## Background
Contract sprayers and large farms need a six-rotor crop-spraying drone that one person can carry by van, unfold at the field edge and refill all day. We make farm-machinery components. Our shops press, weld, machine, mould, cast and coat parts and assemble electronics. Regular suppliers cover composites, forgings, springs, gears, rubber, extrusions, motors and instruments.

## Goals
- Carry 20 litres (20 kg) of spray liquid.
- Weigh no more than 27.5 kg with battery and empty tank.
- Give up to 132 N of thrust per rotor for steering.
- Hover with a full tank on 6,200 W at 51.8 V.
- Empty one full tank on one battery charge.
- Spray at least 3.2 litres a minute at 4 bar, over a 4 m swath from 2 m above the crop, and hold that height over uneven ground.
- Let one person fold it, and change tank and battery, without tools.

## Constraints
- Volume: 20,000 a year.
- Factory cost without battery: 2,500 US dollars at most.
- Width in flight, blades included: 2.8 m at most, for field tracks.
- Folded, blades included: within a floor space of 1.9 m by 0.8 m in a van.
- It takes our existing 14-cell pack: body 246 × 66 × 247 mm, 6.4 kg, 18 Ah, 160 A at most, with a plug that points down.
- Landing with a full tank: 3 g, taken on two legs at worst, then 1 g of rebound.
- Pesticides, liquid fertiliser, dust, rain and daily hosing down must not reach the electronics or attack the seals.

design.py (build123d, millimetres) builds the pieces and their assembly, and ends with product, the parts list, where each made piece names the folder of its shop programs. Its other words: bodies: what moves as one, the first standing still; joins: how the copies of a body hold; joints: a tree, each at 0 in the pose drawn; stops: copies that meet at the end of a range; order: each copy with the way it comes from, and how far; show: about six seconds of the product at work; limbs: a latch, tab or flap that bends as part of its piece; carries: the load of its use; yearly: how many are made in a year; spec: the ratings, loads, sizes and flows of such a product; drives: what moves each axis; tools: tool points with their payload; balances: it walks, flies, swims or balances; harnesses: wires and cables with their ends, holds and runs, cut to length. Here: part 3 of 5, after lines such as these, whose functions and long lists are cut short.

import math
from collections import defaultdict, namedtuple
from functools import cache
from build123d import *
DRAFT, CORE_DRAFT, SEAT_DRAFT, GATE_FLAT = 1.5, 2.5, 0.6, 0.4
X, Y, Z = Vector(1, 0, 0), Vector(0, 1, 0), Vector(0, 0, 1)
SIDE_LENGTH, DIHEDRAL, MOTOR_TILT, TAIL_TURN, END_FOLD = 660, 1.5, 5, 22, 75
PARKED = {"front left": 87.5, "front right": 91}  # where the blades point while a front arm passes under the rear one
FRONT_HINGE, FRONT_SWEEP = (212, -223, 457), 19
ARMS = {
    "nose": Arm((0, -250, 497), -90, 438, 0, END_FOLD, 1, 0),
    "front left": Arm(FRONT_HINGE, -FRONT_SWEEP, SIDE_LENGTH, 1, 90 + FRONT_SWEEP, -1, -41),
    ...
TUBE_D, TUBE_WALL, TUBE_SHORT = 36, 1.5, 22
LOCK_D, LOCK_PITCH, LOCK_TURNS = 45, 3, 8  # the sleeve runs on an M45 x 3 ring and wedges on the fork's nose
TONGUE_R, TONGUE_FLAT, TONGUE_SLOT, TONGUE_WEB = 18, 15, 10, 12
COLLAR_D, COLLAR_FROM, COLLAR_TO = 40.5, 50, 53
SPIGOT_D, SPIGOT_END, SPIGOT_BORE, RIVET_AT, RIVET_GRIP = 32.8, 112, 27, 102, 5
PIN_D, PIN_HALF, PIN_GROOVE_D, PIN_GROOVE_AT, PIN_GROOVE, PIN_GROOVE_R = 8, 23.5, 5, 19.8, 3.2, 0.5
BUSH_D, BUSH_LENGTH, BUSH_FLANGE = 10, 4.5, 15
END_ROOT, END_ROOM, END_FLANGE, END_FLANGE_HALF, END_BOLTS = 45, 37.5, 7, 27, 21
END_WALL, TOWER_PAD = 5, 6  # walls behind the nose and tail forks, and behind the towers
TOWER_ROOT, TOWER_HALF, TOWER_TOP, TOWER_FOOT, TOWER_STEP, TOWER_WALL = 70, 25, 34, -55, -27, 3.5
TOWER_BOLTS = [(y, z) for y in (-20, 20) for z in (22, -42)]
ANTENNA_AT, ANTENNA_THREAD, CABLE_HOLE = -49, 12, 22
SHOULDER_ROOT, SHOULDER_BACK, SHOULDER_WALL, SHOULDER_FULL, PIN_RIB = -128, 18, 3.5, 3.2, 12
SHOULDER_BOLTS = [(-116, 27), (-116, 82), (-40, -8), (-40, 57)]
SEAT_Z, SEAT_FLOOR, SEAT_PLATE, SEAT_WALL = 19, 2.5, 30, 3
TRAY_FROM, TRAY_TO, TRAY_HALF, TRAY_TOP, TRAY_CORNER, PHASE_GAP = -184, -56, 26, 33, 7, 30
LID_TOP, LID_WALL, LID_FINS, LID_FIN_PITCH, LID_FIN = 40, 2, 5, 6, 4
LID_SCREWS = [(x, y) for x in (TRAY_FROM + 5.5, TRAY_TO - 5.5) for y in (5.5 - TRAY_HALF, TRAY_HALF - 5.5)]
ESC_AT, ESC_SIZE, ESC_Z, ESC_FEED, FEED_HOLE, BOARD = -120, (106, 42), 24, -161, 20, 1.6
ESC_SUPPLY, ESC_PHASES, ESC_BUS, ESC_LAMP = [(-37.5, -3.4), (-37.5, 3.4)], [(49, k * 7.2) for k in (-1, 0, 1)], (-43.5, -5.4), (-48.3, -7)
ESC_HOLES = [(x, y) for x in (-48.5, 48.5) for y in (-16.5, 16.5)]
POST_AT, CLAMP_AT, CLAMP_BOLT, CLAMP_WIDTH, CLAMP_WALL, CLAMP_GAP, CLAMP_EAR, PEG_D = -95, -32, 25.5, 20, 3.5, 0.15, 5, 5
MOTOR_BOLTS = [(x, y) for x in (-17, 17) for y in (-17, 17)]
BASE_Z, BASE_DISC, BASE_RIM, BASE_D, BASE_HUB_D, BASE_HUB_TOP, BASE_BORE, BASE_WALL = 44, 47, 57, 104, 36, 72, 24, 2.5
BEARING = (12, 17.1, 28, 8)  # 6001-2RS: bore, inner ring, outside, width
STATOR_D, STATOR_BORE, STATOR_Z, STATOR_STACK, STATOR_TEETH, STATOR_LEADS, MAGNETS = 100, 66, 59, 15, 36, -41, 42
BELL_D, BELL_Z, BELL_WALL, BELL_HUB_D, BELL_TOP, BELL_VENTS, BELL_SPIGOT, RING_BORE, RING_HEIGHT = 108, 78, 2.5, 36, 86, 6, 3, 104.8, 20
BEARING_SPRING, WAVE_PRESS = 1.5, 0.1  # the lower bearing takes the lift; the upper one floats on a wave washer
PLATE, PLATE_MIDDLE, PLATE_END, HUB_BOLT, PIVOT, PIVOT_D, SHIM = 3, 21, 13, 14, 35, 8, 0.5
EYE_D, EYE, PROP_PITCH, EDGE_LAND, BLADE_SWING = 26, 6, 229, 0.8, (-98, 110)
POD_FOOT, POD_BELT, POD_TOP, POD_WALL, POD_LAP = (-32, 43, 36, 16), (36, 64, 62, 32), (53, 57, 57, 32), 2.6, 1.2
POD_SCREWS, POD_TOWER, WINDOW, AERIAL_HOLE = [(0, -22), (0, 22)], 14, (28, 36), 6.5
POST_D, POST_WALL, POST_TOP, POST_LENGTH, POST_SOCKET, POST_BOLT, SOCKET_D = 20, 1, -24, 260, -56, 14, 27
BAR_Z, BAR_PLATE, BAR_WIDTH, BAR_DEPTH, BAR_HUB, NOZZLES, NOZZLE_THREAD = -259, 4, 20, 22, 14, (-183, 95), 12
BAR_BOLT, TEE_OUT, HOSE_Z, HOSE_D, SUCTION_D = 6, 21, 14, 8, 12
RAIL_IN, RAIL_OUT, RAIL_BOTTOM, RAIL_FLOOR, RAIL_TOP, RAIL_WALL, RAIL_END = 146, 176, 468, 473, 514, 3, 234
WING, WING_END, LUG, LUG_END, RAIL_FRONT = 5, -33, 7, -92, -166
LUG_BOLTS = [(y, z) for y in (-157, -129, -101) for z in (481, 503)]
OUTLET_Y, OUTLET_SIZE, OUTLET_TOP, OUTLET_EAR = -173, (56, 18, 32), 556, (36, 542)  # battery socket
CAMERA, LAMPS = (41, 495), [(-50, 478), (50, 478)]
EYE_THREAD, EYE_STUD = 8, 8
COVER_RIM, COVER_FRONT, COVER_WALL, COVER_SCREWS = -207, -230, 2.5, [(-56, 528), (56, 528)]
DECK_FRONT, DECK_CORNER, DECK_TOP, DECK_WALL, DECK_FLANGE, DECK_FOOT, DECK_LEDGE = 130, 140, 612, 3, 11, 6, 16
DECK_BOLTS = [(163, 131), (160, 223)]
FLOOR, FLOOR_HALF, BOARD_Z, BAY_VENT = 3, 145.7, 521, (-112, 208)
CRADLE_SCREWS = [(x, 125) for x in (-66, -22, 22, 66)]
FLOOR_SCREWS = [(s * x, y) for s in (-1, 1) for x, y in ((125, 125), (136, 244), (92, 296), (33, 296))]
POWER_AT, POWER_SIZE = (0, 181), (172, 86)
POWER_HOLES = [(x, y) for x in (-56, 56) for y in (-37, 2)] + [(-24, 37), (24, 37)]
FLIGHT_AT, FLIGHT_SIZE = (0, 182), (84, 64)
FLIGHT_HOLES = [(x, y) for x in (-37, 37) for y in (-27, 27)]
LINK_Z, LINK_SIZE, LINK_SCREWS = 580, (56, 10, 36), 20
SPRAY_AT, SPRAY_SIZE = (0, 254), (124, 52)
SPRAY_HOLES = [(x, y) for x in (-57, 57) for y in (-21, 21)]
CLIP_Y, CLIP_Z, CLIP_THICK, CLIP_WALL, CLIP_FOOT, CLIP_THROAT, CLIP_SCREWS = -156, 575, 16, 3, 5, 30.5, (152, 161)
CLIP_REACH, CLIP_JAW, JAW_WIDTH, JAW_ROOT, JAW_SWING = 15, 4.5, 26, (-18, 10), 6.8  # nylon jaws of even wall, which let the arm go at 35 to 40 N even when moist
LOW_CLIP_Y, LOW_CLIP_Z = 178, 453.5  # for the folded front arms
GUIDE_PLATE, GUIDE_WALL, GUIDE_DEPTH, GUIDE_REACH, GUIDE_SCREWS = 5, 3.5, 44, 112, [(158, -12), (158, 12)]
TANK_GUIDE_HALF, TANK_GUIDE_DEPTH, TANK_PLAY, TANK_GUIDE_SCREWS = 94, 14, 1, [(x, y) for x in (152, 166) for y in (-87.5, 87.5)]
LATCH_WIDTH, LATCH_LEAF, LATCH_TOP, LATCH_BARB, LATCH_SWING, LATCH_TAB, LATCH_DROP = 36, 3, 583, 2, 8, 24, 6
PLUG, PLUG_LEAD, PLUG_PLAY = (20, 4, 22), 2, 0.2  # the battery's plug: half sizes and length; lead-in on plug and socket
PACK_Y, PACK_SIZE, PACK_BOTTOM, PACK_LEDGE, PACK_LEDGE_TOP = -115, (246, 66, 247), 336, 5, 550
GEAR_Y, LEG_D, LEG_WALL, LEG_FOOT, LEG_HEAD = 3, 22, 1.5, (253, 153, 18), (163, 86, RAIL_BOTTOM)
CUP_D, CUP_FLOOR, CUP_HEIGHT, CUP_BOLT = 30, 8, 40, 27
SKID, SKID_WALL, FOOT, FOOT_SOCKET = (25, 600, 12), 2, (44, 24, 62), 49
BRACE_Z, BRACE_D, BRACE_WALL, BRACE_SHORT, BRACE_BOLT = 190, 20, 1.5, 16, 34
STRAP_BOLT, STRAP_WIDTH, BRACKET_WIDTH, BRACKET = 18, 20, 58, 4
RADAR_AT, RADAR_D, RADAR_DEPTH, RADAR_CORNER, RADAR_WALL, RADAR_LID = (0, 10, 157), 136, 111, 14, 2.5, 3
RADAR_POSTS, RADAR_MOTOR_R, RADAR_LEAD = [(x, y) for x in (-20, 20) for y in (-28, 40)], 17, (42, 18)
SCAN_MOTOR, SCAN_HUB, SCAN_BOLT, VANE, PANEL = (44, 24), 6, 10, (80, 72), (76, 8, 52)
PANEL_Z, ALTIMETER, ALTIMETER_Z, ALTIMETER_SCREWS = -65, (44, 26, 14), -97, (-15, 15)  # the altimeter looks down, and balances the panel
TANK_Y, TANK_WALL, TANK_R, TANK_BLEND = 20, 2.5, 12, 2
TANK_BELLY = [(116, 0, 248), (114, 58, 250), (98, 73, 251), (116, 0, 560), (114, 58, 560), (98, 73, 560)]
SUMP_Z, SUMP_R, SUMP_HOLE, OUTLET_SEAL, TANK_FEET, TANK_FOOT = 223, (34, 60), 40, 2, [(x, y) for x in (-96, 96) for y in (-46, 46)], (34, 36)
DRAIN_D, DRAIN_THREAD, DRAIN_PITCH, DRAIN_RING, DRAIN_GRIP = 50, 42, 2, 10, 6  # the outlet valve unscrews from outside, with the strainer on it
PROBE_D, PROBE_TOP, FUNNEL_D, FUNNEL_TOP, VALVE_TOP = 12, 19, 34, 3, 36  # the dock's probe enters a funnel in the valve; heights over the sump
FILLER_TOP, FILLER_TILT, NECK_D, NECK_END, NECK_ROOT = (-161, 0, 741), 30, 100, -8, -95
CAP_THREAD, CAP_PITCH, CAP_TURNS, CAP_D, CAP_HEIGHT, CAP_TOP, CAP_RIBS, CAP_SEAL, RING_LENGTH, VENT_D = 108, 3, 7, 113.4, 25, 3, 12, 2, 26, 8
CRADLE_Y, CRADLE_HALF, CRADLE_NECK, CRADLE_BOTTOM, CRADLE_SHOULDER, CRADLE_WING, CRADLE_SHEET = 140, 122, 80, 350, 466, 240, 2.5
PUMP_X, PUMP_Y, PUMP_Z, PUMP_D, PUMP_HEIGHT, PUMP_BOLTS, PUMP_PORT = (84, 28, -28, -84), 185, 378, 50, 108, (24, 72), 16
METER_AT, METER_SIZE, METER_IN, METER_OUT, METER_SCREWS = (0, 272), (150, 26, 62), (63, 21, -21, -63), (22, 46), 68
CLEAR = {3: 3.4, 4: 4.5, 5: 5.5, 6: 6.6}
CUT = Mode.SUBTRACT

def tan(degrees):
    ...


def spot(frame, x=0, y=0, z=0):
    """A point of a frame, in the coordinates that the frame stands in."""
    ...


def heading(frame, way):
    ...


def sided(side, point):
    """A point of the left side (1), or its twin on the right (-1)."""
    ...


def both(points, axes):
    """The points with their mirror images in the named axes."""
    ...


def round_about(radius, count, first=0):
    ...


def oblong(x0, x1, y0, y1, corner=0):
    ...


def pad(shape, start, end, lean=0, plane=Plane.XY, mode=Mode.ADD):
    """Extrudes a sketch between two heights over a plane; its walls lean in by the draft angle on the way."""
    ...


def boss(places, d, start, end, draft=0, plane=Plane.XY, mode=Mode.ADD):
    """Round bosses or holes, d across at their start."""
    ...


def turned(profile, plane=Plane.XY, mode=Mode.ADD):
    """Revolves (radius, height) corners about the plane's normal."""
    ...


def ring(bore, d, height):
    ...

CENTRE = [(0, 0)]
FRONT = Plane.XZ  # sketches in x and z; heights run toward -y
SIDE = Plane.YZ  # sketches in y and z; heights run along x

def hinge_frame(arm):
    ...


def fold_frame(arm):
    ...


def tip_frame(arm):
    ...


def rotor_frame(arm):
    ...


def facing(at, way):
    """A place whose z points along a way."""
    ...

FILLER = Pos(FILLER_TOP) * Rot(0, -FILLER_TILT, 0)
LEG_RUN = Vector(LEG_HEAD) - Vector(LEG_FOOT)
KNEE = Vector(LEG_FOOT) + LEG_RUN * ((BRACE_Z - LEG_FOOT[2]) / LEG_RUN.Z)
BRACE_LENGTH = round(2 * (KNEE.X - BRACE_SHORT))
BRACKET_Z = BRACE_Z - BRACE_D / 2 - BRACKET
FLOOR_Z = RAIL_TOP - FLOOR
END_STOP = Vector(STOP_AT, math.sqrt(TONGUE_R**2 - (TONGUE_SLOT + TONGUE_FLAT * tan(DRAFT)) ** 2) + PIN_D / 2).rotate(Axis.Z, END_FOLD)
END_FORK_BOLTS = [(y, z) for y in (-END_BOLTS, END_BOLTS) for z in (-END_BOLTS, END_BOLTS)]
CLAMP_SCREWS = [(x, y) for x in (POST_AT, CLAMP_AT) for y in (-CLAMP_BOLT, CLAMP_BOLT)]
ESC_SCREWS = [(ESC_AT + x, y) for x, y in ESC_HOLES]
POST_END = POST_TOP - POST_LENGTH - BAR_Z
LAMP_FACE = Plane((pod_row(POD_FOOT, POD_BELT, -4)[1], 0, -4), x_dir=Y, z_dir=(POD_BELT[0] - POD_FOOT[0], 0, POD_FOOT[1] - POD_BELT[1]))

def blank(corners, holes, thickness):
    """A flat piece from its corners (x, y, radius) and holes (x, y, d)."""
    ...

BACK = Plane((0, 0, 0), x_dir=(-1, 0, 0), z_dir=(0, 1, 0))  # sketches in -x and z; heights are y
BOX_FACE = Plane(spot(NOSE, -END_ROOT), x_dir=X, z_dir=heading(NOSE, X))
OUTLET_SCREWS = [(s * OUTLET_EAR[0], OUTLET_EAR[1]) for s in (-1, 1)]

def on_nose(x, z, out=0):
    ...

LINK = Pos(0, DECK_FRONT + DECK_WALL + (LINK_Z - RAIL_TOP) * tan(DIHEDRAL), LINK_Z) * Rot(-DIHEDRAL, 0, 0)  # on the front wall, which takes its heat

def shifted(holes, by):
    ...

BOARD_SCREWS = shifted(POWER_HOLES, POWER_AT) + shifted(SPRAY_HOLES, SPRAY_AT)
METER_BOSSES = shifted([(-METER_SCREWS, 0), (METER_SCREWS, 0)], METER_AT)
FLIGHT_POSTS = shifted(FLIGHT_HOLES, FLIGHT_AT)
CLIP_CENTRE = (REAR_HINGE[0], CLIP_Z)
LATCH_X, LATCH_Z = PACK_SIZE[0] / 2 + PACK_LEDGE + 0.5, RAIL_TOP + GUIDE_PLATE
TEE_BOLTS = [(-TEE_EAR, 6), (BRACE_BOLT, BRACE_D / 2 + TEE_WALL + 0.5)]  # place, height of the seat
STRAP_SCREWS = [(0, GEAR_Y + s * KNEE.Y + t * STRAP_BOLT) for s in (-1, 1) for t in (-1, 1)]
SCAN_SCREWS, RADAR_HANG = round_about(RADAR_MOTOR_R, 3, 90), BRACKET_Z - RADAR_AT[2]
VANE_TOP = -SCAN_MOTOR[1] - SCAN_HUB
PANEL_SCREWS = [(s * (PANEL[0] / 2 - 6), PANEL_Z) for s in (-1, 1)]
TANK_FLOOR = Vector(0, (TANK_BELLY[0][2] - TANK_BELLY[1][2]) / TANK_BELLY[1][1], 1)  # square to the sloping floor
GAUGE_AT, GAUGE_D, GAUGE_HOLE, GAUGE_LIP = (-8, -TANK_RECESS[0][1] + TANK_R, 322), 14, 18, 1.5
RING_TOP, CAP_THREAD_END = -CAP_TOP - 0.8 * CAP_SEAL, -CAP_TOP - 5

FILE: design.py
@cache
def tank_cap_moulding():
    with BuildPart() as part:
        boss(CENTRE, CAP_D, -CAP_HEIGHT, 0, SEAT_DRAFT)
        chamfer(part.edges().sort_by(Axis.Z)[-1], 1.5)
        for x, y in round_about(CAP_D / 2, CAP_RIBS):
            pad(oblong(-2, 4.5, -1.8, 1.8, 1.2), -CAP_HEIGHT, -2, DRAFT, Plane((x, y, 0), x_dir=(x, y, 0)))
        boss(CENTRE, CAP_THREAD - CAP_PITCH - 0.3, -CAP_HEIGHT, -CAP_TOP, SEAT_DRAFT, mode=CUT)
        boss(CENTRE, VENT_D, -CAP_TOP, 0, mode=CUT)
    return part.part


def make_tank_cap():
    """The thread is cut after moulding"""
    with BuildPart() as part:
        add(tank_cap_moulding())
        boss(CENTRE, CAP_THREAD - CAP_PITCH, -CAP_HEIGHT, -CAP_TOP, mode=CUT)
        boss(CENTRE, CAP_THREAD, -CAP_HEIGHT, CAP_THREAD_END, mode=CUT)
    return part.part


CAP_GASKET = (NECK_D - 3 * TANK_WALL, CAP_THREAD - CAP_PITCH + 0.8, CAP_SEAL)


def make_cap_gasket():
    return ring(*CAP_GASKET)


CRADLE_HOLES = [(x, PUMP_Z + z) for x in PUMP_X for z in PUMP_BOLTS]
CRADLE_LIP = DECK_FRONT - DECK_FLANGE - 1


def make_pump_cradle():
    t, back = CRADLE_SHEET, CRADLE_Y + CRADLE_SHEET
    with BuildSketch() as plan:
        add(oblong(-CRADLE_HALF, CRADLE_HALF, CRADLE_Y, 2 * CRADLE_WING, 2 * t))
        add(oblong(t - CRADLE_HALF, CRADLE_HALF - t, back, 2 * CRADLE_WING, t), mode=CUT)
        add(oblong(-CRADLE_HALF, CRADLE_HALF, 0, CRADLE_WING), mode=Mode.INTERSECT)
    with BuildSketch() as neck:
        add(oblong(0, back, 0, FLOOR_Z, 2 * t))
        add(oblong(-t, CRADLE_Y, -t, FLOOR_Z - t, t), mode=CUT)
        add(oblong(CRADLE_LIP, back, CRADLE_SHOULDER, FLOOR_Z), mode=Mode.INTERSECT)
    with BuildPart() as part:
        pad(plan.sketch, CRADLE_BOTTOM, CRADLE_SHOULDER)
        pad(neck.sketch, -CRADLE_NECK, CRADLE_NECK, plane=SIDE)
        boss(CRADLE_HOLES, CLEAR[4], CRADLE_Y, back, plane=BACK, mode=CUT)
        boss(CRADLE_SCREWS, CLEAR[4], FLOOR_Z - t, FLOOR_Z, mode=CUT)
    return part.part


# ---------------------------------------------------------------- boards


def bare_board(size, holes, leads=()):
    return blank([(s * size[0] / 2, t * size[1] / 2, 3) for s, t in ((1, -1), (1, 1), (-1, 1), (-1, -1))], [*((x, y, 3.2) for x, y in holes), *leads], BOARD)


POWER_POST_HOLES = shifted(FLIGHT_POSTS, (-POWER_AT[0], -POWER_AT[1]))


def make_esc_board():
    return bare_board(ESC_SIZE, ESC_HOLES, [(x, y, 2.4) for x, y in ESC_SUPPLY + ESC_PHASES])


def make_power_board():
    return bare_board(POWER_SIZE, POWER_HOLES + POWER_POST_HOLES, [(x, y + by, 4.5) for (x, y), _ in ARM_PLUGS.values() for by in (-3.6, 3.6)])


def make_flight_board():
    return bare_board(FLIGHT_SIZE, FLIGHT_HOLES)


def make_spray_board():
    return bare_board(SPRAY_SIZE, SPRAY_HOLES)


# ---------------------------------------------------------------- bought parts

SCREW_NORMS = {"Cap screw": "ISO4762", "Button screw": "ISO7380", "Set screw": "ISO4026"}  # those in metal have a locking patch, listed as glue on rotors and pivots only
HEXAGON = {3: 5.5, 4: 7, 5: 8, 6: 10}


def hexagon(across):
    with BuildSketch() as sketch:
        RegularPolygon(across / 2, 6, major_radius=False)
    return sketch.sketch


def make_screw(kind, d, length):
    r, tip = d / 2, 0.12 * d
    shank = [(0, -length), (r - tip, -length), (r, tip - length), (r, 0)]
    with BuildPart() as part:
        if kind == "Cap screw":
            head = {3: 5.5, 4: 7, 5: 8.5, 6: 10}[d] / 2
            turned([*shank, (head, 0), (head, 0.9 * d), (head - 0.1 * d, d), (0, d)])
            pad(hexagon({3: 2.5, 4: 3, 5: 4, 6: 5}[d]), 0.45 * d, d, mode=CUT)
        elif kind == "Button screw":
            turned([*shank, (0.95 * d, 0), (0.95 * d, 0.08 * d), (0.75 * d, 0.35 * d), (0.42 * d, 0.55 * d), (0, 0.55 * d)])
            pad(hexagon({3: 2, 4: 2.5, 5: 3, 6: 4}[d]), 0.2 * d, d, mode=CUT)
        else:
            turned([*shank, (0, 0)])
            pad(hexagon(r), -d, 0, mode=CUT)
    return part.part


def make_tapping_screw(length):
    with BuildPart() as part:
        turned([(0, -length), (0.3, -length), (1.45, 2.3 - length), (1.45, 0), (2.75, 0), (2.75, 1.4), (1.8, 2.4), (1.2, 2.4), (0, 0.8)])
    return part.part


def make_nut(d, height, collar=0):
    with BuildPart() as part:
        pad(hexagon(HEXAGON[d]), 0, height)
        if collar:
            boss(CENTRE, HEXAGON[d] - 0.5, height, collar, 15)
        boss(CENTRE, d, 0, 2 * max(height, collar), mode=CUT)
    return part.part


PIVOT_GRIP, PIVOT_SHOULDER, PIVOT_LENGTH = 2 * PLATE + EYE + 2 * SHIM, 14, 22  # the lock nut is drawn up on the shoulder, and a pair of disc springs sets the blade's friction
PIVOT_SPRING, PIVOT_SPRING_ROOM = (8.2, 16, 0.4), (PIVOT_SHOULDER - PIVOT_GRIP) / 2  # DIN 2093 C 16, rim to rim: bore, outside and thickness


def make_pivot_screw():
    with BuildPart() as part:
        turned([(0, -PIVOT_LENGTH), (2.3, -PIVOT_LENGTH), (3, 0.7 - PIVOT_LENGTH), (3, -PIVOT_SHOULDER), (PIVOT_D / 2, -PIVOT_SHOULDER), (PIVOT_D / 2, 0), (6.5, 0), (6.5, 2.5), (6, 3), (0, 3)])
        pad(hexagon(4), 0, 3, mode=CUT)
    return part.part


def revolved(profile):
    with BuildPart() as part:
        turned(profile)
    return part.part


def make_wave_washer(bore, d, strip, room):
    """Three waves, whose crests press on both faces of the room."""
    steps, rise = 18, (room - strip) / 2 + WAVE_PRESS
    section = lambda k: [Vector(r, 0, room / 2 + rise * math.cos(6 * math.pi * k / steps) + z).rotate(Axis.Z, 360 * k / steps)
                         for r, z in ((bore / 2, -strip / 2), (d / 2, -strip / 2), (d / 2, strip / 2), (bore / 2, strip / 2))]
    with BuildPart() as part:
        for k in range(steps):
            loft([Face(Wire.make_polygon(section(j))) for j in (k, k + 1)], ruled=True)
    return part.part


def make_disc_spring(bore, d, strip, room):
    """It stands on its rim, and its inner edge presses on the far face of the room."""
    top = room + WAVE_PRESS
    return revolved([(d / 2, 0), (d / 2, strip), (bore / 2, top), (bore / 2, top - strip)])


def make_rivet():
    return revolved([(0, -RIVET_GRIP - 2), (2.6, -RIVET_GRIP - 1.6), (2.6, -RIVET_GRIP), (2, -RIVET_GRIP), (2, 0), (3.5, 0), (2.5, 1.2), (0.8, 1.4), (0.8, -2), (0, -2)])


def make_bush():
    bore = PIN_D / 2 + 0.01
    return revolved([(bore, -BUSH_LENGTH), (BUSH_D / 2 + 0.025, -BUSH_LENGTH), (BUSH_D / 2 + 0.025, 0), (BUSH_FLANGE / 2, 0), (BUSH_FLANGE / 2, 1), (bore, 1)])


def make_grommet(hole, bore):
    r = hole / 2
    return revolved([(bore / 2, -1), (bore / 2 + 1, -2), (r + 2.5, -2), (r + 2.5, 0), (r, 0), (r, FLOOR), (r + 1, FLOOR), (r, FLOOR + 2), (bore / 2 + 1, FLOOR + 2), (bore / 2, FLOOR + 1)])


def make_stator():
    with BuildPart() as part:
        add(Pos(0, 0, STATOR_Z) * ring(STATOR_BORE, STATOR_BORE + 8, STATOR_STACK))
        with Locations((0, 0, STATOR_Z + STATOR_STACK / 2)):
            with PolarLocations(STATOR_D / 2 - 7.1, STATOR_TEETH):
                Box(14, 4, STATOR_STACK)
            with PolarLocations(STATOR_D / 2 - 7.5, STATOR_TEETH):
                Box(10, 6, STATOR_STACK + 6)
        boss([(STATOR_LEADS, y) for _, y in ESC_PHASES], 4.6, STATOR_Z, BASE_DISC)
    return part.part


def make_magnet_ring():
    with BuildPart() as part:
        add(Pos(0, 0, BELL_Z - RING_HEIGHT) * ring(RING_BORE, BELL_D, RING_HEIGHT))
        with Locations((0, 0, STATOR_Z + STATOR_STACK / 2)), PolarLocations(RING_BORE / 2 - 0.9, MAGNETS):
            Box(2, 6, STATOR_STACK)
    return part.part


def block(x, y, z):
    with BuildPart() as part:
        pad(oblong(-x / 2, x / 2, -y / 2, y / 2, 2), 0, z)
    return part.part


def make_nozzle_body():
    """Elbow with a check valve; the hose comes along +x."""
    with BuildPart() as part:
        turned([(0, -BAR_PLATE - 10), (NOZZLE_THREAD / 2, -BAR_PLATE - 10), (NOZZLE_THREAD / 2, 0), (11, 0), (11, 6), (6, 9), (6, HOSE_Z + 5.5), (0, HOSE_Z + 5.5)])
        boss([(0, HOSE_Z)], 10, 0, 22, plane=SIDE)
        boss(CENTRE, 4, -20, HOSE_Z + 2.5, mode=CUT)
        boss([(0, HOSE_Z)], 3.6, 0, 22, plane=SIDE, mode=CUT)
    return part.part


def make_nozzle_cap():
    with BuildPart() as part:
        turned([(NOZZLE_THREAD / 2, 0), (11, 0), (13, 4), (13, 17), (9, 22), (6, 22), (4, 28), (0.6, 28), (0.6, 25), (2, 24), (2, 12), (NOZZLE_THREAD / 2, 12)])
        with Locations((0, 0, 12)), PolarLocations(14, 6):
            Box(4, 3, 10)
    return part.part


def make_hose_tee():
    with BuildPart() as part:
        turned([(0, -BAR_PLATE - 7), (2, -BAR_PLATE - 7), (2, 0), (6, 0), (6, HOSE_Z + 18), (0, HOSE_Z + 18)])
        boss([(0, HOSE_Z)], 10, -18, 18, plane=SIDE)
        boss([(0, HOSE_Z)], 4, -18, 18, plane=SIDE, mode=CUT)
        boss(CENTRE, 5, HOSE_Z, HOSE_Z + 18, mode=CUT)
    return part.part


def make_satellite_antenna():
    return revolved([(0, -8), (ANTENNA_THREAD / 2, -8), (ANTENNA_THREAD / 2, 0), (20, 0), (20, 8), (15, 16), (10, 73), (8, 76), (0, 76)])


def make_rod_aerial():
    """z = 0 is the pod's underside, and the rod hangs along +z."""
    return revolved([(0, -9), (3.17, -9), (3.17, 0), (5, 0), (5, 10), (4, 14), (3.5, 98), (2.5, 100), (0, 100)])


def make_aerial_nut():
    with BuildPart() as part:
        pad(hexagon(8), 0, 2)
        boss(CENTRE, 6.35, 0, 2, mode=CUT)
    return part.part


def make_eye(d, length):
    """A camera or a lamp on its threaded stud."""
    return revolved([(0, -EYE_STUD), (EYE_THREAD / 2, -EYE_STUD), (EYE_THREAD / 2, 0), (d / 2, 0), (d / 2, length), (d / 2 - 1.5, length), (d / 2 - 2.5, length - 1.5), (0, length - 0.5)])


def make_battery():
    """z = 0 is the underside, and the plug hangs from the lip on the -y side."""
    (wide, deep, high), r = (PACK_SIZE[0] / 2, PACK_SIZE[1] / 2, PACK_SIZE[2]), 9
    lip, plug = OUTLET_TOP + 1 - PACK_BOTTOM, OUTLET_Y - PACK_Y
    with BuildPart() as part:
        pad(oblong(-wide, wide, -deep, deep, r), 0, high)
        chamfer(part.edges().group_by(Axis.Z)[-1], 5)
        for x, y in both([(wide, deep)], "xy"):  # corner bumpers
            for low, top in ((-2, 20), (high - 20, high + 1)):
                pad(oblong(x, x - math.copysign(22, x), y, y - math.copysign(20, y), 3), low, top)
        for s in (-1, 1):  # seams of the end caps, and their flutes
            pad(oblong(s * (wide - 20), s * (wide - 19), 20, high - 20), deep - 0.8, deep, plane=FRONT, mode=CUT)
            for y in (-13, 13):
                pad(oblong(s * (wide - 1.5), s * wide, y - 4, y + 4), 24, RAIL_BOTTOM - PACK_BOTTOM - 4, mode=CUT)
        pad(oblong(-wide - PACK_LEDGE, wide + PACK_LEDGE, -20, 20, 2), LATCH_Z - PACK_BOTTOM, PACK_LEDGE_TOP - PACK_BOTTOM)
        pad(oblong(-70, 70, plug - 11, 0, 6), lip, high - 2)
        blade, nose = oblong(-PLUG[0], PLUG[0], plug - PLUG[1], plug + PLUG[1], 2.5), lip - PLUG[2] + PLUG_LEAD / tan(25)
        pad(blade, nose, lip)
        pad(blade, nose, lip - PLUG[2], 25)
        for x in range(-56, 57, 16):  # cooling grooves in the lip
            pad(oblong(x - 2, x + 2, plug - 12, plug - 9), lip + 4, high, mode=CUT)
        pad(oblong(-92, 40, 58, 108, 4), deep - 0.6, deep, plane=FRONT, mode=CUT)
        boss([(x, z) for x in (12 - wide, wide - 12) for z in (30, 66, 112)], 5, deep - 1.5, deep, plane=FRONT, mode=CUT)
        boss([(88, 0)], 14, high, high + 2)  # power button
        with BuildSketch(FRONT):
            with BuildLine():
                arc = ThreePointArc((-58, high - 3), (0, high + 14), (58, high - 3))
            SlotArc(arc, 4)
        extrude(amount=11, both=True)
    return part.part


def make_battery_socket():
    """z = 0 is the mouth."""
    wide, deep, high = OUTLET_SIZE
    ear, z = OUTLET_EAR[0], OUTLET_EAR[1] - OUTLET_TOP
    with BuildPart() as part:
        pad(oblong(-wide / 2, wide / 2, -deep / 2, deep / 2, 3), -high, 0)
        pad(oblong(-ear - 5, ear + 5, z - 5, z + 5, 2), -2, 1, plane=BACK)
        boss([(-ear, z), (ear, z)], CLEAR[4], -2, 1, plane=BACK, mode=CUT)
        pocket = oblong(-PLUG[0] - PLUG_PLAY, PLUG[0] + PLUG_PLAY, -PLUG[1] - PLUG_PLAY, PLUG[1] + PLUG_PLAY, 2.5)
        pad(pocket, -PLUG[2], 0, mode=CUT)
        pad(pocket, -PLUG_LEAD / tan(25), 0, -25, mode=CUT)
    return part.part


PUMP_REACH = PUMP_Y - CRADLE_Y - CRADLE_SHEET

def make_pump():
    r = PUMP_D / 2
    with BuildPart() as part:
        turned([(4, -16), (SUCTION_D / 2, -16), (SUCTION_D / 2, 0), (r - 3, 0), (r, 3), (r, 44), (r - 3, 47), (r - 3, PUMP_HEIGHT - 3), (r - 6, PUMP_HEIGHT), (0, PUMP_HEIGHT), (0, PUMP_PORT + 4), (4, PUMP_PORT + 4)])
        boss([(0, PUMP_PORT)], 12, r - 8, r + 10, plane=BACK)
        boss([(0, PUMP_PORT)], 5, 0, r + 10, plane=BACK, mode=CUT)
        boss([(0, z) for z in PUMP_BOLTS], 14, r - 8, PUMP_REACH, plane=FRONT)
        boss([(0, z) for z in PUMP_BOLTS], 4, PUMP_REACH - 12, PUMP_REACH, plane=FRONT, mode=CUT)
        turned([(0, 28), (3.05, 28), (3.05, 34), (17, 34), (17, PUMP_HEIGHT - 8), (3.05, PUMP_HEIGHT - 8), (3.05, PUMP_HEIGHT), (0, PUMP_HEIGHT)], mode=CUT)
    return part.part


def make_pump_rotor():
    with BuildPart() as part:
        turned([(0, 28.1), (3, 28.1), (3, 52), (16, 52), (16, PUMP_HEIGHT - 8.1), (3, PUMP_HEIGHT - 8.1), (3, PUMP_HEIGHT - 2), (0, PUMP_HEIGHT - 2)])
        boss([(1.5, 0)], 20, 36, 46)  # eccentric
    return part.part


def make_manifold():
    """z = 0 is the gallery's axis."""
    ports, end = [(x, 0) for x in PUMP_X], PUMP_X[0] + 12
    with BuildPart() as part:
        boss(CENTRE, 20, -end, end, plane=SIDE)
        boss(ports, 18, 0, 23)
        boss(CENTRE, 18, 0, -24)
        boss(CENTRE, 10, 3 - end, end - 3, plane=SIDE, mode=CUT)
        boss(ports, 8, 0, 23, mode=CUT)
        boss(ports, SUCTION_D, 8, 23, mode=CUT)
        boss(CENTRE, 8, 0, -24, mode=CUT)
    return part.part


def make_flow_meter():
    """z = 0 is the top; four inlets below, and two outlets at each end."""
    wide, deep, high = METER_SIZE
    with BuildPart() as part:
        pad(oblong(-wide / 2, wide / 2, -deep / 2, deep / 2, 4), -high, 0)
        boss([(x, 0) for x in METER_IN], 12, -high, -high - 10)
        boss([(x, 0) for x in METER_IN], 5, -high + 8, -high - 10, mode=CUT)
        for s in (-1, 1):
            boss([(0, -z) for z in METER_OUT], 12, s * wide / 2, s * (wide / 2 + 10), plane=SIDE)
            boss([(0, -z) for z in METER_OUT], 5, s * (wide / 2 - 8), s * (wide / 2 + 10), plane=SIDE, mode=CUT)
        boss([(-METER_SCREWS, 0), (METER_SCREWS, 0)], 4, -10, 0, mode=CUT)
    return part.part


DOCK_Z, DOCK_PORT, DOCK_TOP = BRACKET_Z + BRACKET, 10, 19
DRAIN_SEAT = -DRAIN_RING - 0.8 * OUTLET_SEAL


def make_tank_dock():
    with BuildPart() as part:
        r, tip = PROBE_D / 2, SUMP_Z + PROBE_TOP - DOCK_Z
        turned([(0, 0), (17, 0), (17, DOCK_TOP), (r + 3, DOCK_TOP), (r, DOCK_TOP + 10), (r, tip - 3), (r - 1.5, tip), (4, tip), (4, DOCK_PORT - 5), (0, DOCK_PORT - 5)])
        boss([(0, DOCK_PORT)], 16, 10, 30, plane=BACK)
        boss([(0, DOCK_PORT)], 8, 0, 30, plane=BACK, mode=CUT)
        boss([(-10, 0), (10, 0)], 4, 0, 10, mode=CUT)
    return part.part


def make_outlet_valve():
    """z = 0 is the sump's underside. The liquid enters at the foot of the hood, and is drawn up inside it to the probe."""
    bore, r, low = PROBE_D / 2 + 0.1, DRAIN_THREAD / 2, DRAIN_SEAT - DRAIN_GRIP
    with BuildPart() as part:
        turned([(FUNNEL_D / 2, low), (DRAIN_D / 2, low), (DRAIN_D / 2, DRAIN_SEAT), (r, DRAIN_SEAT), (r, -1), (19, -1), (19, 2), (15.8, 2), (15.8, VALVE_TOP), (4, VALVE_TOP), (4, VALVE_TOP + 8), (0, VALVE_TOP + 8),
                (0, VALVE_TOP - 2), (14.4, VALVE_TOP - 2), (14.4, 2), (bore + 1.5, 2), (bore + 1.5, VALVE_TOP - 10), (bore, VALVE_TOP - 10), (bore, FUNNEL_TOP)])
        with Locations((0, 0, 6)), PolarLocations(15, 4):
            Box(6, 12, 8, mode=CUT)
        boss(round_about(DRAIN_D / 2, 6), 7, low, DRAIN_SEAT)  # finger grips
    return part.part


def make_strainer():
    """A mesh sleeve over the valve's hood; z as for the valve."""
    with BuildPart() as part:
        turned([(17.5, 2), (19, 2), (19, VALVE_TOP + 2), (8, VALVE_TOP + 2), (8, VALVE_TOP + 8), (4, VALVE_TOP + 8), (4, VALVE_TOP), (17.5, VALVE_TOP)])
        with Locations((0, 0, VALVE_TOP / 2)), PolarLocations(18, 16):
            Box(4, 4, VALVE_TOP - 8, mode=CUT)
    return part.part


def make_level_sensor():
    with BuildPart() as part:
        add(block(22, 44, 7))
        boss([(0, -15), (0, 15)], 6, 7, 8, 20)  # screw heads
        r = GAUGE_D / 2
        turned([(0, 0), (r, 0), (r, -7), (r + 0.4, -7), (r - 0.6, -11), (r - 0.6, -16), (0, -16)])
    return part.part


def make_sensor_seal():
    bore, r = GAUGE_D / 2 - 0.3, GAUGE_HOLE / 2 + 0.3
    return revolved([(bore, -5), (r - 0.5, -5), (r + 0.6, -TANK_WALL), (r, -TANK_WALL), (r, 0), (r + 1.7, 0), (r + 1.7, GAUGE_LIP), (bore, GAUGE_LIP)])


def make_vent_valve():
    return revolved([(1, -CAP_TOP - 3), (VENT_D / 2 - 0.5, -CAP_TOP - 3), (VENT_D / 2 + 0.8, -CAP_TOP), (VENT_D / 2 + 0.3, -CAP_TOP), (VENT_D / 2 + 0.3, 0), (7, 0), (6, 5), (1, 6)])


def make_scan_motor():
    with BuildPart() as part:
        boss(CENTRE, SCAN_MOTOR[0], 0, -SCAN_MOTOR[1])
        boss(CENTRE, 12.1, -4, -SCAN_MOTOR[1], mode=CUT)
        boss(SCAN_SCREWS, 3, 0, -8, mode=CUT)
    return part.part


def make_scan_rotor():
    with BuildPart() as part:
        turned([(0, -4.1), (6, -4.1), (6, -SCAN_MOTOR[1] - 0.2), (15, -SCAN_MOTOR[1] - 0.2), (15, VANE_TOP), (0, VANE_TOP)])
        boss([(0, -SCAN_BOLT), (0, SCAN_BOLT)], 3, VANE_TOP, -SCAN_MOTOR[1], mode=CUT)
    return part.part


def make_radar_panel():
    with BuildPart() as part:
        pad(oblong(-PANEL[0] / 2, PANEL[0] / 2, -PANEL[2] / 2, PANEL[2] / 2, 3), 0, PANEL[1], plane=FRONT)
        boss([(x, 0) for x, _ in PANEL_SCREWS], 3, 0, 7, plane=FRONT, mode=CUT)
    return part.part


def make_module(size, screws):
    """A cased unit that is screwed on by its back, at y = 0."""
    wide, deep, high = size
    with BuildPart() as part:
        pad(oblong(-wide / 2, wide / 2, -high / 2, high / 2, 2), 0, deep, plane=BACK)
        boss([(x, 0) for x in screws], 3, 0, 7, plane=BACK, mode=CUT)
    return part.part


def make_standoff(length, stud, depth, d=None):
    """An M3 stud below and an M3 hole above: hexagonal, or round with a diameter."""
    with BuildPart() as part:
        boss(CENTRE, d, 0, length) if d else pad(hexagon(HEXAGON[3]), 0, length)
        boss(CENTRE, 3, 0, -stud)
        boss(CENTRE, 3, length - depth, length, mode=CUT)
    return part.part


# ---------------------------------------------------------------- where each copy goes, in the order of assembly

PLACES, BODIES = defaultdict(list), defaultdict(list, frame=[])
JOINS, JOINTS, STOPS, DRIVES, LIMBS, ORDER, NAMED = [], [], [], [], [], [], defaultdict(dict)


def plain(point):
    return [round(v, 4) for v in point]


class Stage:
    """A run of assembly steps: the aircraft itself, or a group that is built aside. Places and ways are given in the stage's frame."""

    def __init__(self, name, body="frame", frame=Location()):
        self.name, self.body, self.frame, self.steps = name, body, frame, [] if name else ORDER

    def copy(self, piece, place=Location(), body=None):
        PLACES[piece].append(self.frame * place)
        BODIES[body or self.body].append(name := f"{piece}-{len(PLACES[piece])}")
        return name

    def step(self, names, way=Z, travel=60, path=None):
        move = {"path": [plain(heading(self.frame, leg)) for leg in path]} if path else {"from": plain(heading(self.frame, way)), "travel": travel}
        self.steps.append({"put": names, **(move if self.steps else {})})

    def put(self, piece, place=Location(), way=Z, travel=60, body=None, path=None, **joins):
        name = self.copy(piece, place, body)
        self.step([name], way, travel, path)
        JOINS.extend([name, other, how] for how, other in joins.items())
        return name

    def take(self, group, way=Z, travel=100, path=None):
        self.steps.append({"group": group.name, "steps": group.steps})
        self.step(["@" + group.name], way, travel, path)

    def fasten(self, piece, points, way=Z, travel=40, body=None, path=None):
        """Screws or nuts that come from one way."""
        names = [self.copy(piece, facing(point, way), body) for point in points]
        self.step(names, way, travel, path)
        return names

    def cross_bolt(self, place, z, half):
        """An M4 bolt and its nut across a socket, along the place's y."""
        way = heading(place, Y)
        self.fasten("Button screw M4x35", [spot(place, 0, half, z)], way)
        self.fasten("Lock nut M4", [spot(place, 0, -half, z)], -way, 15)


def level(points, z):
    return [(x, y, z) for x, y in points]


def joint(name, kind, on, frame, **more):
    JOINTS.append({"name": name, "type": kind, "on": on, "moves": more.pop("moves", name), "at": plain(spot(frame)), "axis": plain(heading(frame, Z)), **more})


def build_motor(name, arm):
    tip, rotor = tip_frame(arm), f"{name} rotor"
    motor, spinner = Stage(f"{name} motor", f"{name} arm", tip), Stage(f"{name} bell", rotor, rotor_frame(arm))
    bell = spinner.put("Motor bell")
    magnets = spinner.put("Magnet ring", way=-Z, glue=bell)
    shaft = spinner.put("Motor shaft", glue=bell)
    base = motor.put("Motor base")
    for z, way in ((BASE_Z, -Z), (BASE_HUB_TOP - BEARING[3], Z)):
        if way == Z:
            motor.put("Bearing spacer", Pos(0, 0, BASE_Z + BEARING[3]), body=rotor)
            motor.put("Bearing wave washer", Pos(0, 0, z - BEARING_SPRING))
        outer, inner = motor.copy("Bearing outer ring", Pos(0, 0, z)), motor.copy("Bearing inner ring", Pos(0, 0, z), rotor)
        motor.step([outer, inner], way)
        if way == -Z:
            JOINS.append([outer, base, "glue"])
    stator = motor.put("Stator", glue=base)
    motor.take(spinner)
    motor.put("Retaining washer", Pos(0, 0, BASE_Z - 1.2), -Z, body=rotor)
    motor.put("Cap screw M5x12", facing((0, 0, BASE_Z - 1.2), -Z), -Z, body=rotor, glue=shaft)  # thread locker
    joint(rotor, "hinge", f"{name} arm", tip * Pos(0, 0, BASE_HUB_TOP))
    DRIVES.append({"joint": rotor, "by": [stator, magnets], "rated": 4, "peak": 6, "speed": 19500})  # 2,400 W at 85% and 3,250 rpm
    NAMED[name].update(stator=stator, bell=bell)
    return motor


def build_propeller(name, arm):
    hub = rotor_frame(arm) * Pos(0, 0, BELL_TOP)
    prop = Stage(f"{name} propeller", f"{name} rotor", hub)
    prop.put("Clamp plate")
    for k in (1, 2):
        pivot, body = Rot(0, 0, 180 * (k - 1)) * Pos(PIVOT, 0, PLATE), f"{name} blade {k}"
        shim = prop.put("Blade washer", pivot)
        blade = prop.put("CCW blade" if arm.hand > 0 else "CW blade", pivot * Pos(0, 0, SHIM + EYE / 2), body=body)
        prop.put("Blade washer", pivot * Pos(0, 0, SHIM + EYE))
        prop.put("Hub spacer", Rot(0, 0, 180 * k) * Pos(0, HUB_BOLT, PLATE))
        joint(body, "hinge", f"{name} rotor", hub * pivot, range=sorted(arm.hand * end for end in BLADE_SWING), holds_by=[shim, blade])
    prop.put("Clamp plate", Pos(0, 0, PIVOT_GRIP - PLATE))
    for s in (1, -1):
        for way in (-Z, Z):
            prop.put("Pivot disc spring", facing((s * PIVOT, 0, PIVOT_GRIP + PIVOT_SPRING_ROOM), way))
        prop.put("Pivot screw", Pos(s * PIVOT, 0, PIVOT_SHOULDER))
        prop.put("Lock nut M6", facing((s * PIVOT, 0, 0), -Z), -Z)
    return prop


def build_spray_bar(name, arm):
    drop = Stage(f"{name} spray bar", f"{name} arm", tip_frame(arm) * Pos(POST_AT, 0, BAR_Z))
    bar = drop.put("Spray bar")
    post = drop.put("Drop post", Pos(0, 0, POST_END), glue=bar)
    drop.cross_bolt(Rot(0, 0, 90), BAR_BOLT, SOCKET_D / 2 - 0.05)
    NAMED[name]["nozzles"] = [drop.put("Nozzle body", Pos(x, 0, 0) * Rot(0, 0, 180 * (x > 0))) for x in NOZZLES]
    drop.fasten("Nozzle cap", [(x, 0, -BAR_PLATE) for x in NOZZLES], -Z)
    NAMED[name]["tee"] = drop.put("Hose tee", Pos(0, -arm.side * TEE_OUT, 0))
    drop.fasten("Lock nut M4", [(0, -arm.side * TEE_OUT, -BAR_PLATE)], -Z)
    drop.put("Post clamp", Pos(0, 0, -BAR_Z), glue=post)
    drop.cross_bolt(Rot(0, 0, 90), POST_TOP - POST_BOLT - BAR_Z, SOCKET_D / 2)
    return drop


def build_pod(name, arm):
    pod = Stage(f"{name} pod", f"{name} arm", tip_frame(arm))
    shell = pod.put("Motor pod")
    lens = pod.put("Lamp lens", LAMP_FACE.location, path=[X * -8, Z * 80], glue=shell)
    NAMED[name]["lamp"] = pod.put("Arm lamp", LAMP_FACE.offset(-POD_WALL * LAMP_FACE.z_dir.X - 5.5).location, path=[LAMP_FACE.z_dir * -4, Z * 80], glue=lens)
    pod.put("Pod collar", weld=shell)  # ultrasonic
    if name.startswith("rear"):
        NAMED[name]["aerial"] = pod.fasten("Rod aerial", [(0, 0, POD_FOOT[0])], -Z)[0]
        pod.fasten("Aerial nut", [(0, 0, POD_FOOT[0] + POD_WALL)], travel=100)
    return pod


def parked(name, way):
    """Both blades side by side, pointing so many degrees off the arm's line toward its fold."""
    arm = ARMS[name]
    return {f"{name} rotor": (way * (arm.side or 1) + 90 - arm.azimuth + arm.heading) % 360 - 180, f"{name} blade 1": 90, f"{name} blade 2": -90}


def jaws(name, swing=JAW_SWING):
    return {f"{name} {which} jaw": swing for which in ("upper", "lower")}


def spring_jaws(name, clip, centre, place, side=1):
    """The jaws of an arm's clip, which its tube spreads on the way in; side -1 for a mirrored clip."""
    x, z = centre
    for jaw, up in zip(jaws(name), (1, -1)):
        root = Vector(x + JAW_ROOT[0], 0, z + up * JAW_ROOT[1])
        spans = sorted((side * (root.X - 2.8), side * (x + CLIP_REACH + 1))), (-JAW_WIDTH, JAW_WIDTH), sorted((root.Z, z + up * (TUBE_D / 2 + CLIP_JAW + 1)))
        LIMBS.append({"name": jaw, "of": clip, "box": [list(corner) for corner in zip(*spans)], "at": plain(spot(place, *sided(side, root))), "axis": plain(heading(place, Y * -up * side)), "range": [0, JAW_SWING]})


def before_folding(name):
    """The tail arm folds first, then the front arms pass under the rear arms, and these go last."""
    unlocked = {f"{name} sleeve": 360 * LOCK_TURNS}
    if not ARMS[name].side:
        return unlocked
    first = "tail" if name.startswith("front") else name.replace("rear", "front")
    blades = {"tail rotor": TAIL_TURN * ARMS[name].side, **parked(name, PARKED[name])} if first == "tail" else {}
    return {**before_folding(first), f"{first} fold": ARMS[first].fold, **blades, **unlocked, **jaws(name)}


def build_arm(name, arm):
    fold, tip, body, named = fold_frame(arm), tip_frame(arm), f"{name} arm", NAMED[name]
    head = Stage(f"{name} head", body, tip)
    named["seat"] = head.put("Motor seat")
    head.take(build_motor(name, arm))
    head.fasten("Cap screw M4x35", level(MOTOR_BOLTS, SEAT_Z), -Z)
    head.put("Thermal pad", Pos(ESC_AT + 22, 0, SEAT_Z + SEAT_FLOOR), glue=named["seat"])
    limb, lengthwise = Stage(body, body, fold), Rot(0, 90, 0)
    named["knuckle"] = knuckle = limb.put("Knuckle")
    for way in (Z, -Z):
        limb.put("Hinge bush", facing(way * TONGUE_FLAT, way), way, press=knuckle)
    kind = {"nose": "Nose tube", "tail": "Tail tube"}.get(name, "Side tube A" if arm.side > 0 else "Side tube B")
    named["tube"] = limb.put(kind, Pos(COLLAR_TO, 0, 0) * lengthwise, X, glue=knuckle)
    limb.put("Lock ring", lengthwise, X, arm.length, glue=named["tube"])
    named["sleeve"] = limb.put("Lock sleeve", lengthwise, X, arm.length, f"{name} sleeve")
    for way in (Y, -Y):
        limb.put("Blind rivet", facing(X * RIVET_AT + way * TUBE_D / 2, way), way, stake=knuckle)  # set from outside by its mandrel
    limb.frame = tip
    limb.take(head)
    limb.put("Tube clamp", Pos(CLAMP_AT, 0, 0), -Z)
    limb.take(build_spray_bar(name, arm), -Z) if arm.side else limb.put("Tube clamp", Pos(POST_AT, 0, 0), -Z)
    limb.fasten("Cap screw M4x16", level(CLAMP_SCREWS, -CLAMP_EAR), -Z, 90)
    named["feed"] = limb.put("Feed grommet", Pos(ESC_FEED, 0, SEAT_Z + SEAT_FLOOR), press=named["seat"])  # threaded on the loom, whose plugs go ahead through tube and knuckle
    controller = Stage(f"{name} controller", body, tip)  # the loom is soldered to it
    named["esc"] = controller.put("ESC board", Pos(ESC_AT, 0, ESC_Z))
    limb.take(controller)
    named["phase seal"] = limb.put("Phase seal", glue=named["seat"])  # bedded in the sealant that closes its slits
    limb.fasten("Button screw M3x6", level(ESC_SCREWS, ESC_Z + BOARD))

    craft = Stage(None, frame=fold)
    if not arm.side:
        STOPS.append({"joint": f"{name} fold", "at": arm.fold, "between": [knuckle, craft.put("Hinge pin", Pos(END_STOP), glue=named["root"])]})
    craft.take(limb, X, 80)
    craft.frame = root = named["root frame"]
    craft.put("Hinge pin", travel=70)
    out = Y * named["opening"]
    craft.put("Set screw M3x10", facing(out * (PIN_GROOVE_D / 2 + 10) + Z * PIN_GROOVE_AT, out), out, 18, glue=named["root"])  # thread locker
    craft = Stage(None, body, tip)
    craft.take(build_pod(name, arm), -Z, 90)
    craft.fasten("Cap screw M4x12", level(POD_SCREWS, CLAMP_GAP - 3), -Z, 60)
    craft.put("ESC gasket", Pos(0, 0, TRAY_TOP), path=[Z * 14, X * -10, Z * 60])
    craft.put("ESC lid", path=[Z * 14, X * -10, Z * 60])
    craft.fasten("Button screw M3x12", level(LID_SCREWS, LID_TOP))
    prop = build_propeller(name, arm)
    craft.take(prop)
    for s in (1, -1):
        Stage(None, f"{name} rotor", prop.frame).put("Button screw M4x20", Pos(0, s * HUB_BOLT, PIVOT_GRIP), glue=named["bell"])  # thread locker

    joint(f"{name} fold", "hinge", "frame", fold, moves=body, range=[0, arm.fold], after=before_folding(name), holds_by=[named["sleeve"], named["root"]])
    joint(f"{name} sleeve", "screw", body, fold * lengthwise, pitch=LOCK_PITCH, range=[0, 360 * LOCK_TURNS], comes_out=True)  # off its thread, it stays on the tube


def build_frame():
    craft, nose = Stage(None), NAMED["nose"]
    beam = craft.put("Front beam")
    for name, piece in (("front left", "Left shoulder"), ("front right", "Right shoulder")):
        side, root = ARMS[name].side, Stage(None, frame=hinge_frame(ARMS[name]))
        NAMED[name].update({"root": root.put(piece, way=-Y * side), "root frame": root.frame, "opening": side})
        root.fasten("Cap screw M5x16", [(x, side * (SHOULDER_BACK + WING), z) for x, z in SHOULDER_BOLTS], Y * side, 20)
    root = Stage(None, frame=fold_frame(ARMS["nose"]))
    nose.update({"root": root.put("End fork", way=X), "root frame": root.frame, "opening": 1})
    root.fasten("Cap screw M5x12", [(-END_ROOT - END_WALL, y, z) for y, z in END_FORK_BOLTS], -X, 60)
    NAMED["frame"]["camera"] = craft.put("Camera", facing(on_nose(*CAMERA), BOX_FACE.z_dir), BOX_FACE.z_dir, 40, glue=beam)  # thread locker
    NAMED["frame"]["lamps"] = [craft.put("Head lamp", facing(on_nose(*lamp), BOX_FACE.z_dir), BOX_FACE.z_dir, 40, glue=beam) for lamp in LAMPS]  # thread locker
    craft.put("Nose cover", way=-Y, travel=110)
    craft.fasten("Button screw M4x30", [(x, COVER_FRONT, z) for x, z in COVER_SCREWS], -Y)
    craft.put("Battery socket", Pos(0, OUTLET_Y, OUTLET_TOP), Y)
    craft.fasten("Button screw M4x10", [(x, OUTLET_Y + 1, z) for x, z in OUTLET_SCREWS], Y)
    for s, hand in ((1, "Left"), (-1, "Right")):
        craft.put(f"{hand} rail", way=X * s)
        craft.fasten("Button screw M6x10", [(s * RAIL_OUT, y, z) for y, z in LUG_BOLTS], X * s)
        spring_jaws(f"rear {hand.lower()}", craft.put(f"{hand} arm clip", Pos(0, CLIP_Y, 0)), CLIP_CENTRE, Pos(0, CLIP_Y, 0), s)
        craft.fasten("Button screw M3x8", [(s * x, CLIP_Y, RAIL_TOP + CLIP_FOOT) for x in CLIP_SCREWS])
        clip, well, bay = (Stage(None, frame=Pos(0, y, 0) * Rot(0, 0, 90 - 90 * s)) for y in (LOW_CLIP_Y, TANK_Y, PACK_Y))
        spring_jaws(f"front {hand.lower()}", clip.put("Low arm clip", way=-Z), (FRONT_HINGE[0], LOW_CLIP_Z), clip.frame)
        clip.fasten("Button screw M3x8", [(x, 0, RAIL_BOTTOM - CLIP_FOOT) for x in CLIP_SCREWS], -Z)
        well.put("Tank guide")
        well.fasten("Button screw M3x8", level(TANK_GUIDE_SCREWS, LATCH_Z))
        bay.put("Battery guide")
        if s > 0:  # one latch, so that the other hand is free for the strap
            NAMED["frame"]["latch"] = bay.put("Battery latch")
            bay.fasten("Button screw M3x12", level(GUIDE_SCREWS, LATCH_Z + 3.92))
        else:
            bay.fasten("Button screw M3x8", level(GUIDE_SCREWS, LATCH_Z))
    LIMBS.append({"name": "latch", "of": NAMED["frame"]["latch"], "box": [[LATCH_X - 5, -LATCH_WIDTH, LATCH_Z + 7], [LATCH_X + LATCH_TAB + 1, LATCH_WIDTH, LATCH_TOP + 1]],
                  "at": [LATCH_X + LATCH_LEAF / 2, PACK_Y, LATCH_Z + 7], "axis": [0, 1, 0], "range": [0, LATCH_SWING]})

    rear = Stage("rear frame")
    rear.put("Rear frame")
    for name, piece in (("rear left", "Left tower"), ("rear right", "Right tower")):
        rear.frame = hinge_frame(ARMS[name])
        NAMED[name].update({"root": rear.put(piece, way=X), "root frame": rear.frame, "opening": ARMS[name].side})
        rear.fasten("Cap screw M5x16", [(-TOWER_ROOT - TOWER_PAD, y, z) for y, z in TOWER_BOLTS], -X)
        NAMED[name]["antenna"] = rear.put("Satellite antenna", Pos(ANTENNA_AT, 0, TOWER_TOP), travel=40, glue=NAMED[name]["root"])  # thread locker
    rear.frame = fold_frame(ARMS["tail"])
    NAMED["tail"].update({"root": rear.put("End fork", way=X), "root frame": rear.frame, "opening": 1})
    rear.fasten("Cap screw M5x12", [(-END_ROOT - END_WALL, y, z) for y, z in END_FORK_BOLTS], -X)
    rear.frame = LINK
    rear.put("Link unit", path=[Y * 20, Z * 80])
    rear.fasten("Button screw M3x8", [(x, -DECK_WALL, 0) for x in (-LINK_SCREWS, LINK_SCREWS)], -Y)
    rear.frame = Location()
    rear.take(build_deck(), -Z, 130)
    rear.fasten("Button screw M4x10", level(FLOOR_SCREWS, FLOOR_Z), -Z)
    craft.take(rear)
    for s in (1, -1):
        craft.fasten("Button screw M6x18", [(s * x, y, RAIL_TOP + DECK_FOOT) for x, y in DECK_BOLTS])
        craft.fasten("Lock nut M6", [(s * x, y, RAIL_TOP - RAIL_WALL) for x, y in DECK_BOLTS], -Z, path=[Z * -10, X * -s * 40])


def build_deck():
    """The floor with its boards."""
    deck = Stage("deck")
    floor = deck.put("Deck floor")
    deck.put("Floor gasket", Pos(0, 0, RAIL_TOP), glue=floor)
    deck.put("Bay vent", facing((*BAY_VENT, FLOOR_Z), -Z), -Z, snap=floor)
    deck.put("Flow meter", Pos(*METER_AT, FLOOR_Z), -Z)
    deck.fasten("Button screw M4x12", level(METER_BOSSES, RAIL_TOP))
    deck.put("Power board", Pos(*POWER_AT, BOARD_Z))
    deck.put("Spray board", Pos(*SPRAY_AT, BOARD_Z))
    deck.fasten("Tapping screw", level(BOARD_SCREWS, BOARD_Z + BOARD))
    deck.fasten("Board post", level(FLIGHT_POSTS, BOARD_Z + BOARD))
    return deck


def build_pumps():
    craft, pumps = Stage(None), Stage("pumps")
    pumps.put("Pump cradle")
    for k, x in enumerate(PUMP_X, 1):
        place = Pos(x, PUMP_Y, PUMP_Z)
        unit = [pumps.copy("Pump", place), pumps.copy("Pump rotor", place, f"pump {k}")]
        pumps.step(unit, Y, 100)
        joint(f"pump {k}", "hinge", "frame", place * Pos(0, 0, PUMP_HEIGHT / 2))
        DRIVES.append({"joint": f"pump {k}", "by": unit, "rated": 0.15, "peak": 0.3, "speed": 18000})
        JOINS.append([unit[0], "Manifold-1", "press"])  # a push-in collet with an O-ring, which a finger releases
    pumps.fasten("Button screw M4x10", [(x, CRADLE_Y, z) for x, z in CRADLE_HOLES], -Y)
    pumps.put("Manifold", Pos(0, PUMP_Y, PUMP_Z - 24), -Z)
    craft.take(pumps, -Z)
    craft.fasten("Button screw M4x12", level(CRADLE_SCREWS, FLOOR_Z - CRADLE_SHEET), -Z)


def build_gear():
    craft = Stage(None)
    for s, hand in ((1, "left"), (-1, "right")):
        side, middle = Stage(f"{hand} skid"), Pos(s * LEG_FOOT[0], GEAR_Y, FOOT[1] / 2)
        skid = side.put("Skid", middle)
        for t in (-1, 1):
            side.put("Foot", middle * Rot(-90 * t, 0, 0) * Pos(0, 0, SKID[1] / 2 - FOOT_SOCKET), Y * t, press=skid)
            up = Vector(s * LEG_RUN.X, t * LEG_RUN.Y, LEG_RUN.Z).normalized()
            low = Plane((s * LEG_FOOT[0], GEAR_Y + t * LEG_FOOT[1], LEG_FOOT[2]), x_dir=Z - up * up.Z, z_dir=up).location
            high = low * Pos(0, 0, LEG_RUN.length) * Rot(0, 180, 0)
            cup = side.put("Leg socket", low)
            side.fasten("Button screw M6x20", [spot(low) - Z * SKID[2]], -Z)
            NAMED["frame"]["leg", s, t] = leg = side.put("Leg", low * Pos(0, 0, CUP_FLOOR), up, glue=cup)
            side.put("Leg socket", high, up, glue=leg)
            for place in (low, high):
                side.cross_bolt(place, CUP_BOLT, CUP_D / 2 - 0.5)
        craft.take(side, -Z)
        craft.fasten("Button screw M6x16", [(s * LEG_HEAD[0], GEAR_Y + t * LEG_HEAD[1], RAIL_FLOOR) for t in (-1, 1)], path=[Z * 18, X * -s * 30, Y * 20])
    for t in (-1, 1):
        up = Vector(0, t * LEG_RUN.Y, LEG_RUN.Z).normalized()
        tees = [Stage(None, frame=Plane((s * KNEE.X, GEAR_Y + t * KNEE.Y, BRACE_Z), x_dir=X * -s, z_dir=(X * -s).cross(up)).location) for s in (1, -1)]
        tees[0].put("Brace clamp A")
        NAMED["frame"]["brace", t] = tees[0].put("Brace", Plane((KNEE.X - BRACE_LENGTH / 2, 0, 0), x_dir=Y, z_dir=X).location, -Z)
        tees[1].put("Brace clamp A")
        for tee in tees:
            tee.put("Brace clamp B", Rot(180, 0, 0), -Z)
            for (x, seat), bolt in zip(TEE_BOLTS, ("Button screw M4x20", "Button screw M4x35")):
                tee.fasten(bolt, [(x, 0, seat)])
                tee.fasten("Lock nut M4", [(x, 0, -seat)], -Z, 15)

    radar = Stage("radar", frame=Pos(RADAR_AT))
    base = radar.put("Radar base")
    radar.put("Grommet 10", Pos(*RADAR_LEAD, RADAR_LID) * Rot(180, 0, 0), snap=base)
    unit = [radar.copy("Scan motor"), radar.copy("Scan rotor", body="radar")]
    radar.step(unit, -Z)
    radar.fasten("Button screw M3x8", level(SCAN_SCREWS, RADAR_LID))
    radar.put("Radar vane", way=-Z, body="radar")
    radar.fasten("Button screw M3x8", [(0, s * SCAN_BOLT, VANE_TOP - 3) for s in (1, -1)], -Z, 70, "radar")
    radar.put("Radar panel", Pos(0, -1.67, PANEL_SCREWS[0][1]) * Rot(SEAT_DRAFT, 0, 0), -Y, body="radar")
    radar.fasten("Button screw M3x8", [(x, 1.7, z) for x, z in PANEL_SCREWS], Y, body="radar")
    back = Pos(0, 2 - (VANE_TOP - 3 - ALTIMETER_Z) * tan(SEAT_DRAFT), ALTIMETER_Z)
    radar.put("Radar altimeter", back * Rot(-SEAT_DRAFT, 0, 0), Y, body="radar")
    radar.fasten("Button screw M3x8", [(x, -back.position.Y, ALTIMETER_Z) for x in ALTIMETER_SCREWS], -Y, body="radar")
    radar.put("Radome", way=-Z, travel=120, glue=base)
    joint("radar", "hinge", "frame", radar.frame * Pos(0, 0, -SCAN_MOTOR[1]))
    DRIVES.append({"joint": "radar", "by": unit, "rated": 0.03, "peak": 0.08, "speed": 5400})
    radar.frame = Location()
    mount = Stage("radar bracket")
    mount.put("Radar bracket", Pos(0, 0, BRACKET_Z))
    mount.put("Tank dock", Pos(0, TANK_Y, DOCK_Z))
    mount.fasten("Button screw M4x12", [(x, TANK_Y, BRACKET_Z) for x in (-10, 10)], -Z)
    radar.take(mount)
    radar.fasten("Button screw M4x10", level(shifted(RADAR_POSTS, RADAR_AT), DOCK_Z))
    craft.take(radar, -Z)
    for t in (-1, 1):
        craft.put("Brace strap", Pos(0, GEAR_Y + t * KNEE.Y, BRACE_Z) * Rot(180, 0, 0))
        craft.fasten("Button screw M4x16", level([(x, y) for x, y in STRAP_SCREWS if y * t > 0], DOCK_Z + CLAMP_GAP + 4))
    craft.fasten("Lock nut M4", level(STRAP_SCREWS, BRACKET_Z), -Z)


def build_tank():
    tank, cap = Stage("tank", "tank", Pos(0, TANK_Y, 0)), Stage("cap", "cap", Pos(0, TANK_Y, 0) * FILLER)
    shell, out = tank.put("Tank"), heading(FILLER, Z)
    for x, y in TANK_FEET:
        tank.put("Tank foot", Pos(x, y, TANK_BELLY[0][2] - TANK_R - TANK_FOOT[1] - TANK_FLOOR.Y * abs(y)) * Rot(0, 0, 180 * (y < 0)), -Z, weld=shell)
    tank.put("Filler ring", FILLER, out, weld=shell)
    tank.put("Outlet ring", Pos(0, 0, SUMP_Z), -Z, weld=shell)
    outlet = Stage("outlet", "tank", Pos(0, TANK_Y, SUMP_Z))
    outlet.put("Outlet valve")
    outlet.put("Outlet gasket", Pos(0, 0, DRAIN_SEAT), travel=70)
    outlet.put("Strainer")
    tank.take(outlet, -Z)
    seal = tank.put("Sensor seal", Pos(GAUGE_AT) * Rot(90, 0, 0), -Y, snap=shell)
    tank.put("Level sensor", Pos(GAUGE_AT) * Rot(90, 0, 0) * Pos(0, 0, GAUGE_LIP), -Y, snap=seal)
    lid = cap.put("Tank cap")
    cap.put("Cap gasket", Pos(0, 0, -CAP_TOP - CAP_SEAL), -Z, press=lid)
    cap.put("Vent valve", snap=lid)
    craft = Stage(None)
    craft.take(tank, travel=480)
    craft.take(cap, out, 40)
    joint("tank", "slide", "frame", Pos(0, TANK_Y, SUMP_Z), range=[0, 420], comes_out=True)
    joint("cap", "screw", "tank", cap.frame, pitch=CAP_PITCH, range=[0, 360 * CAP_TURNS], comes_out=True)
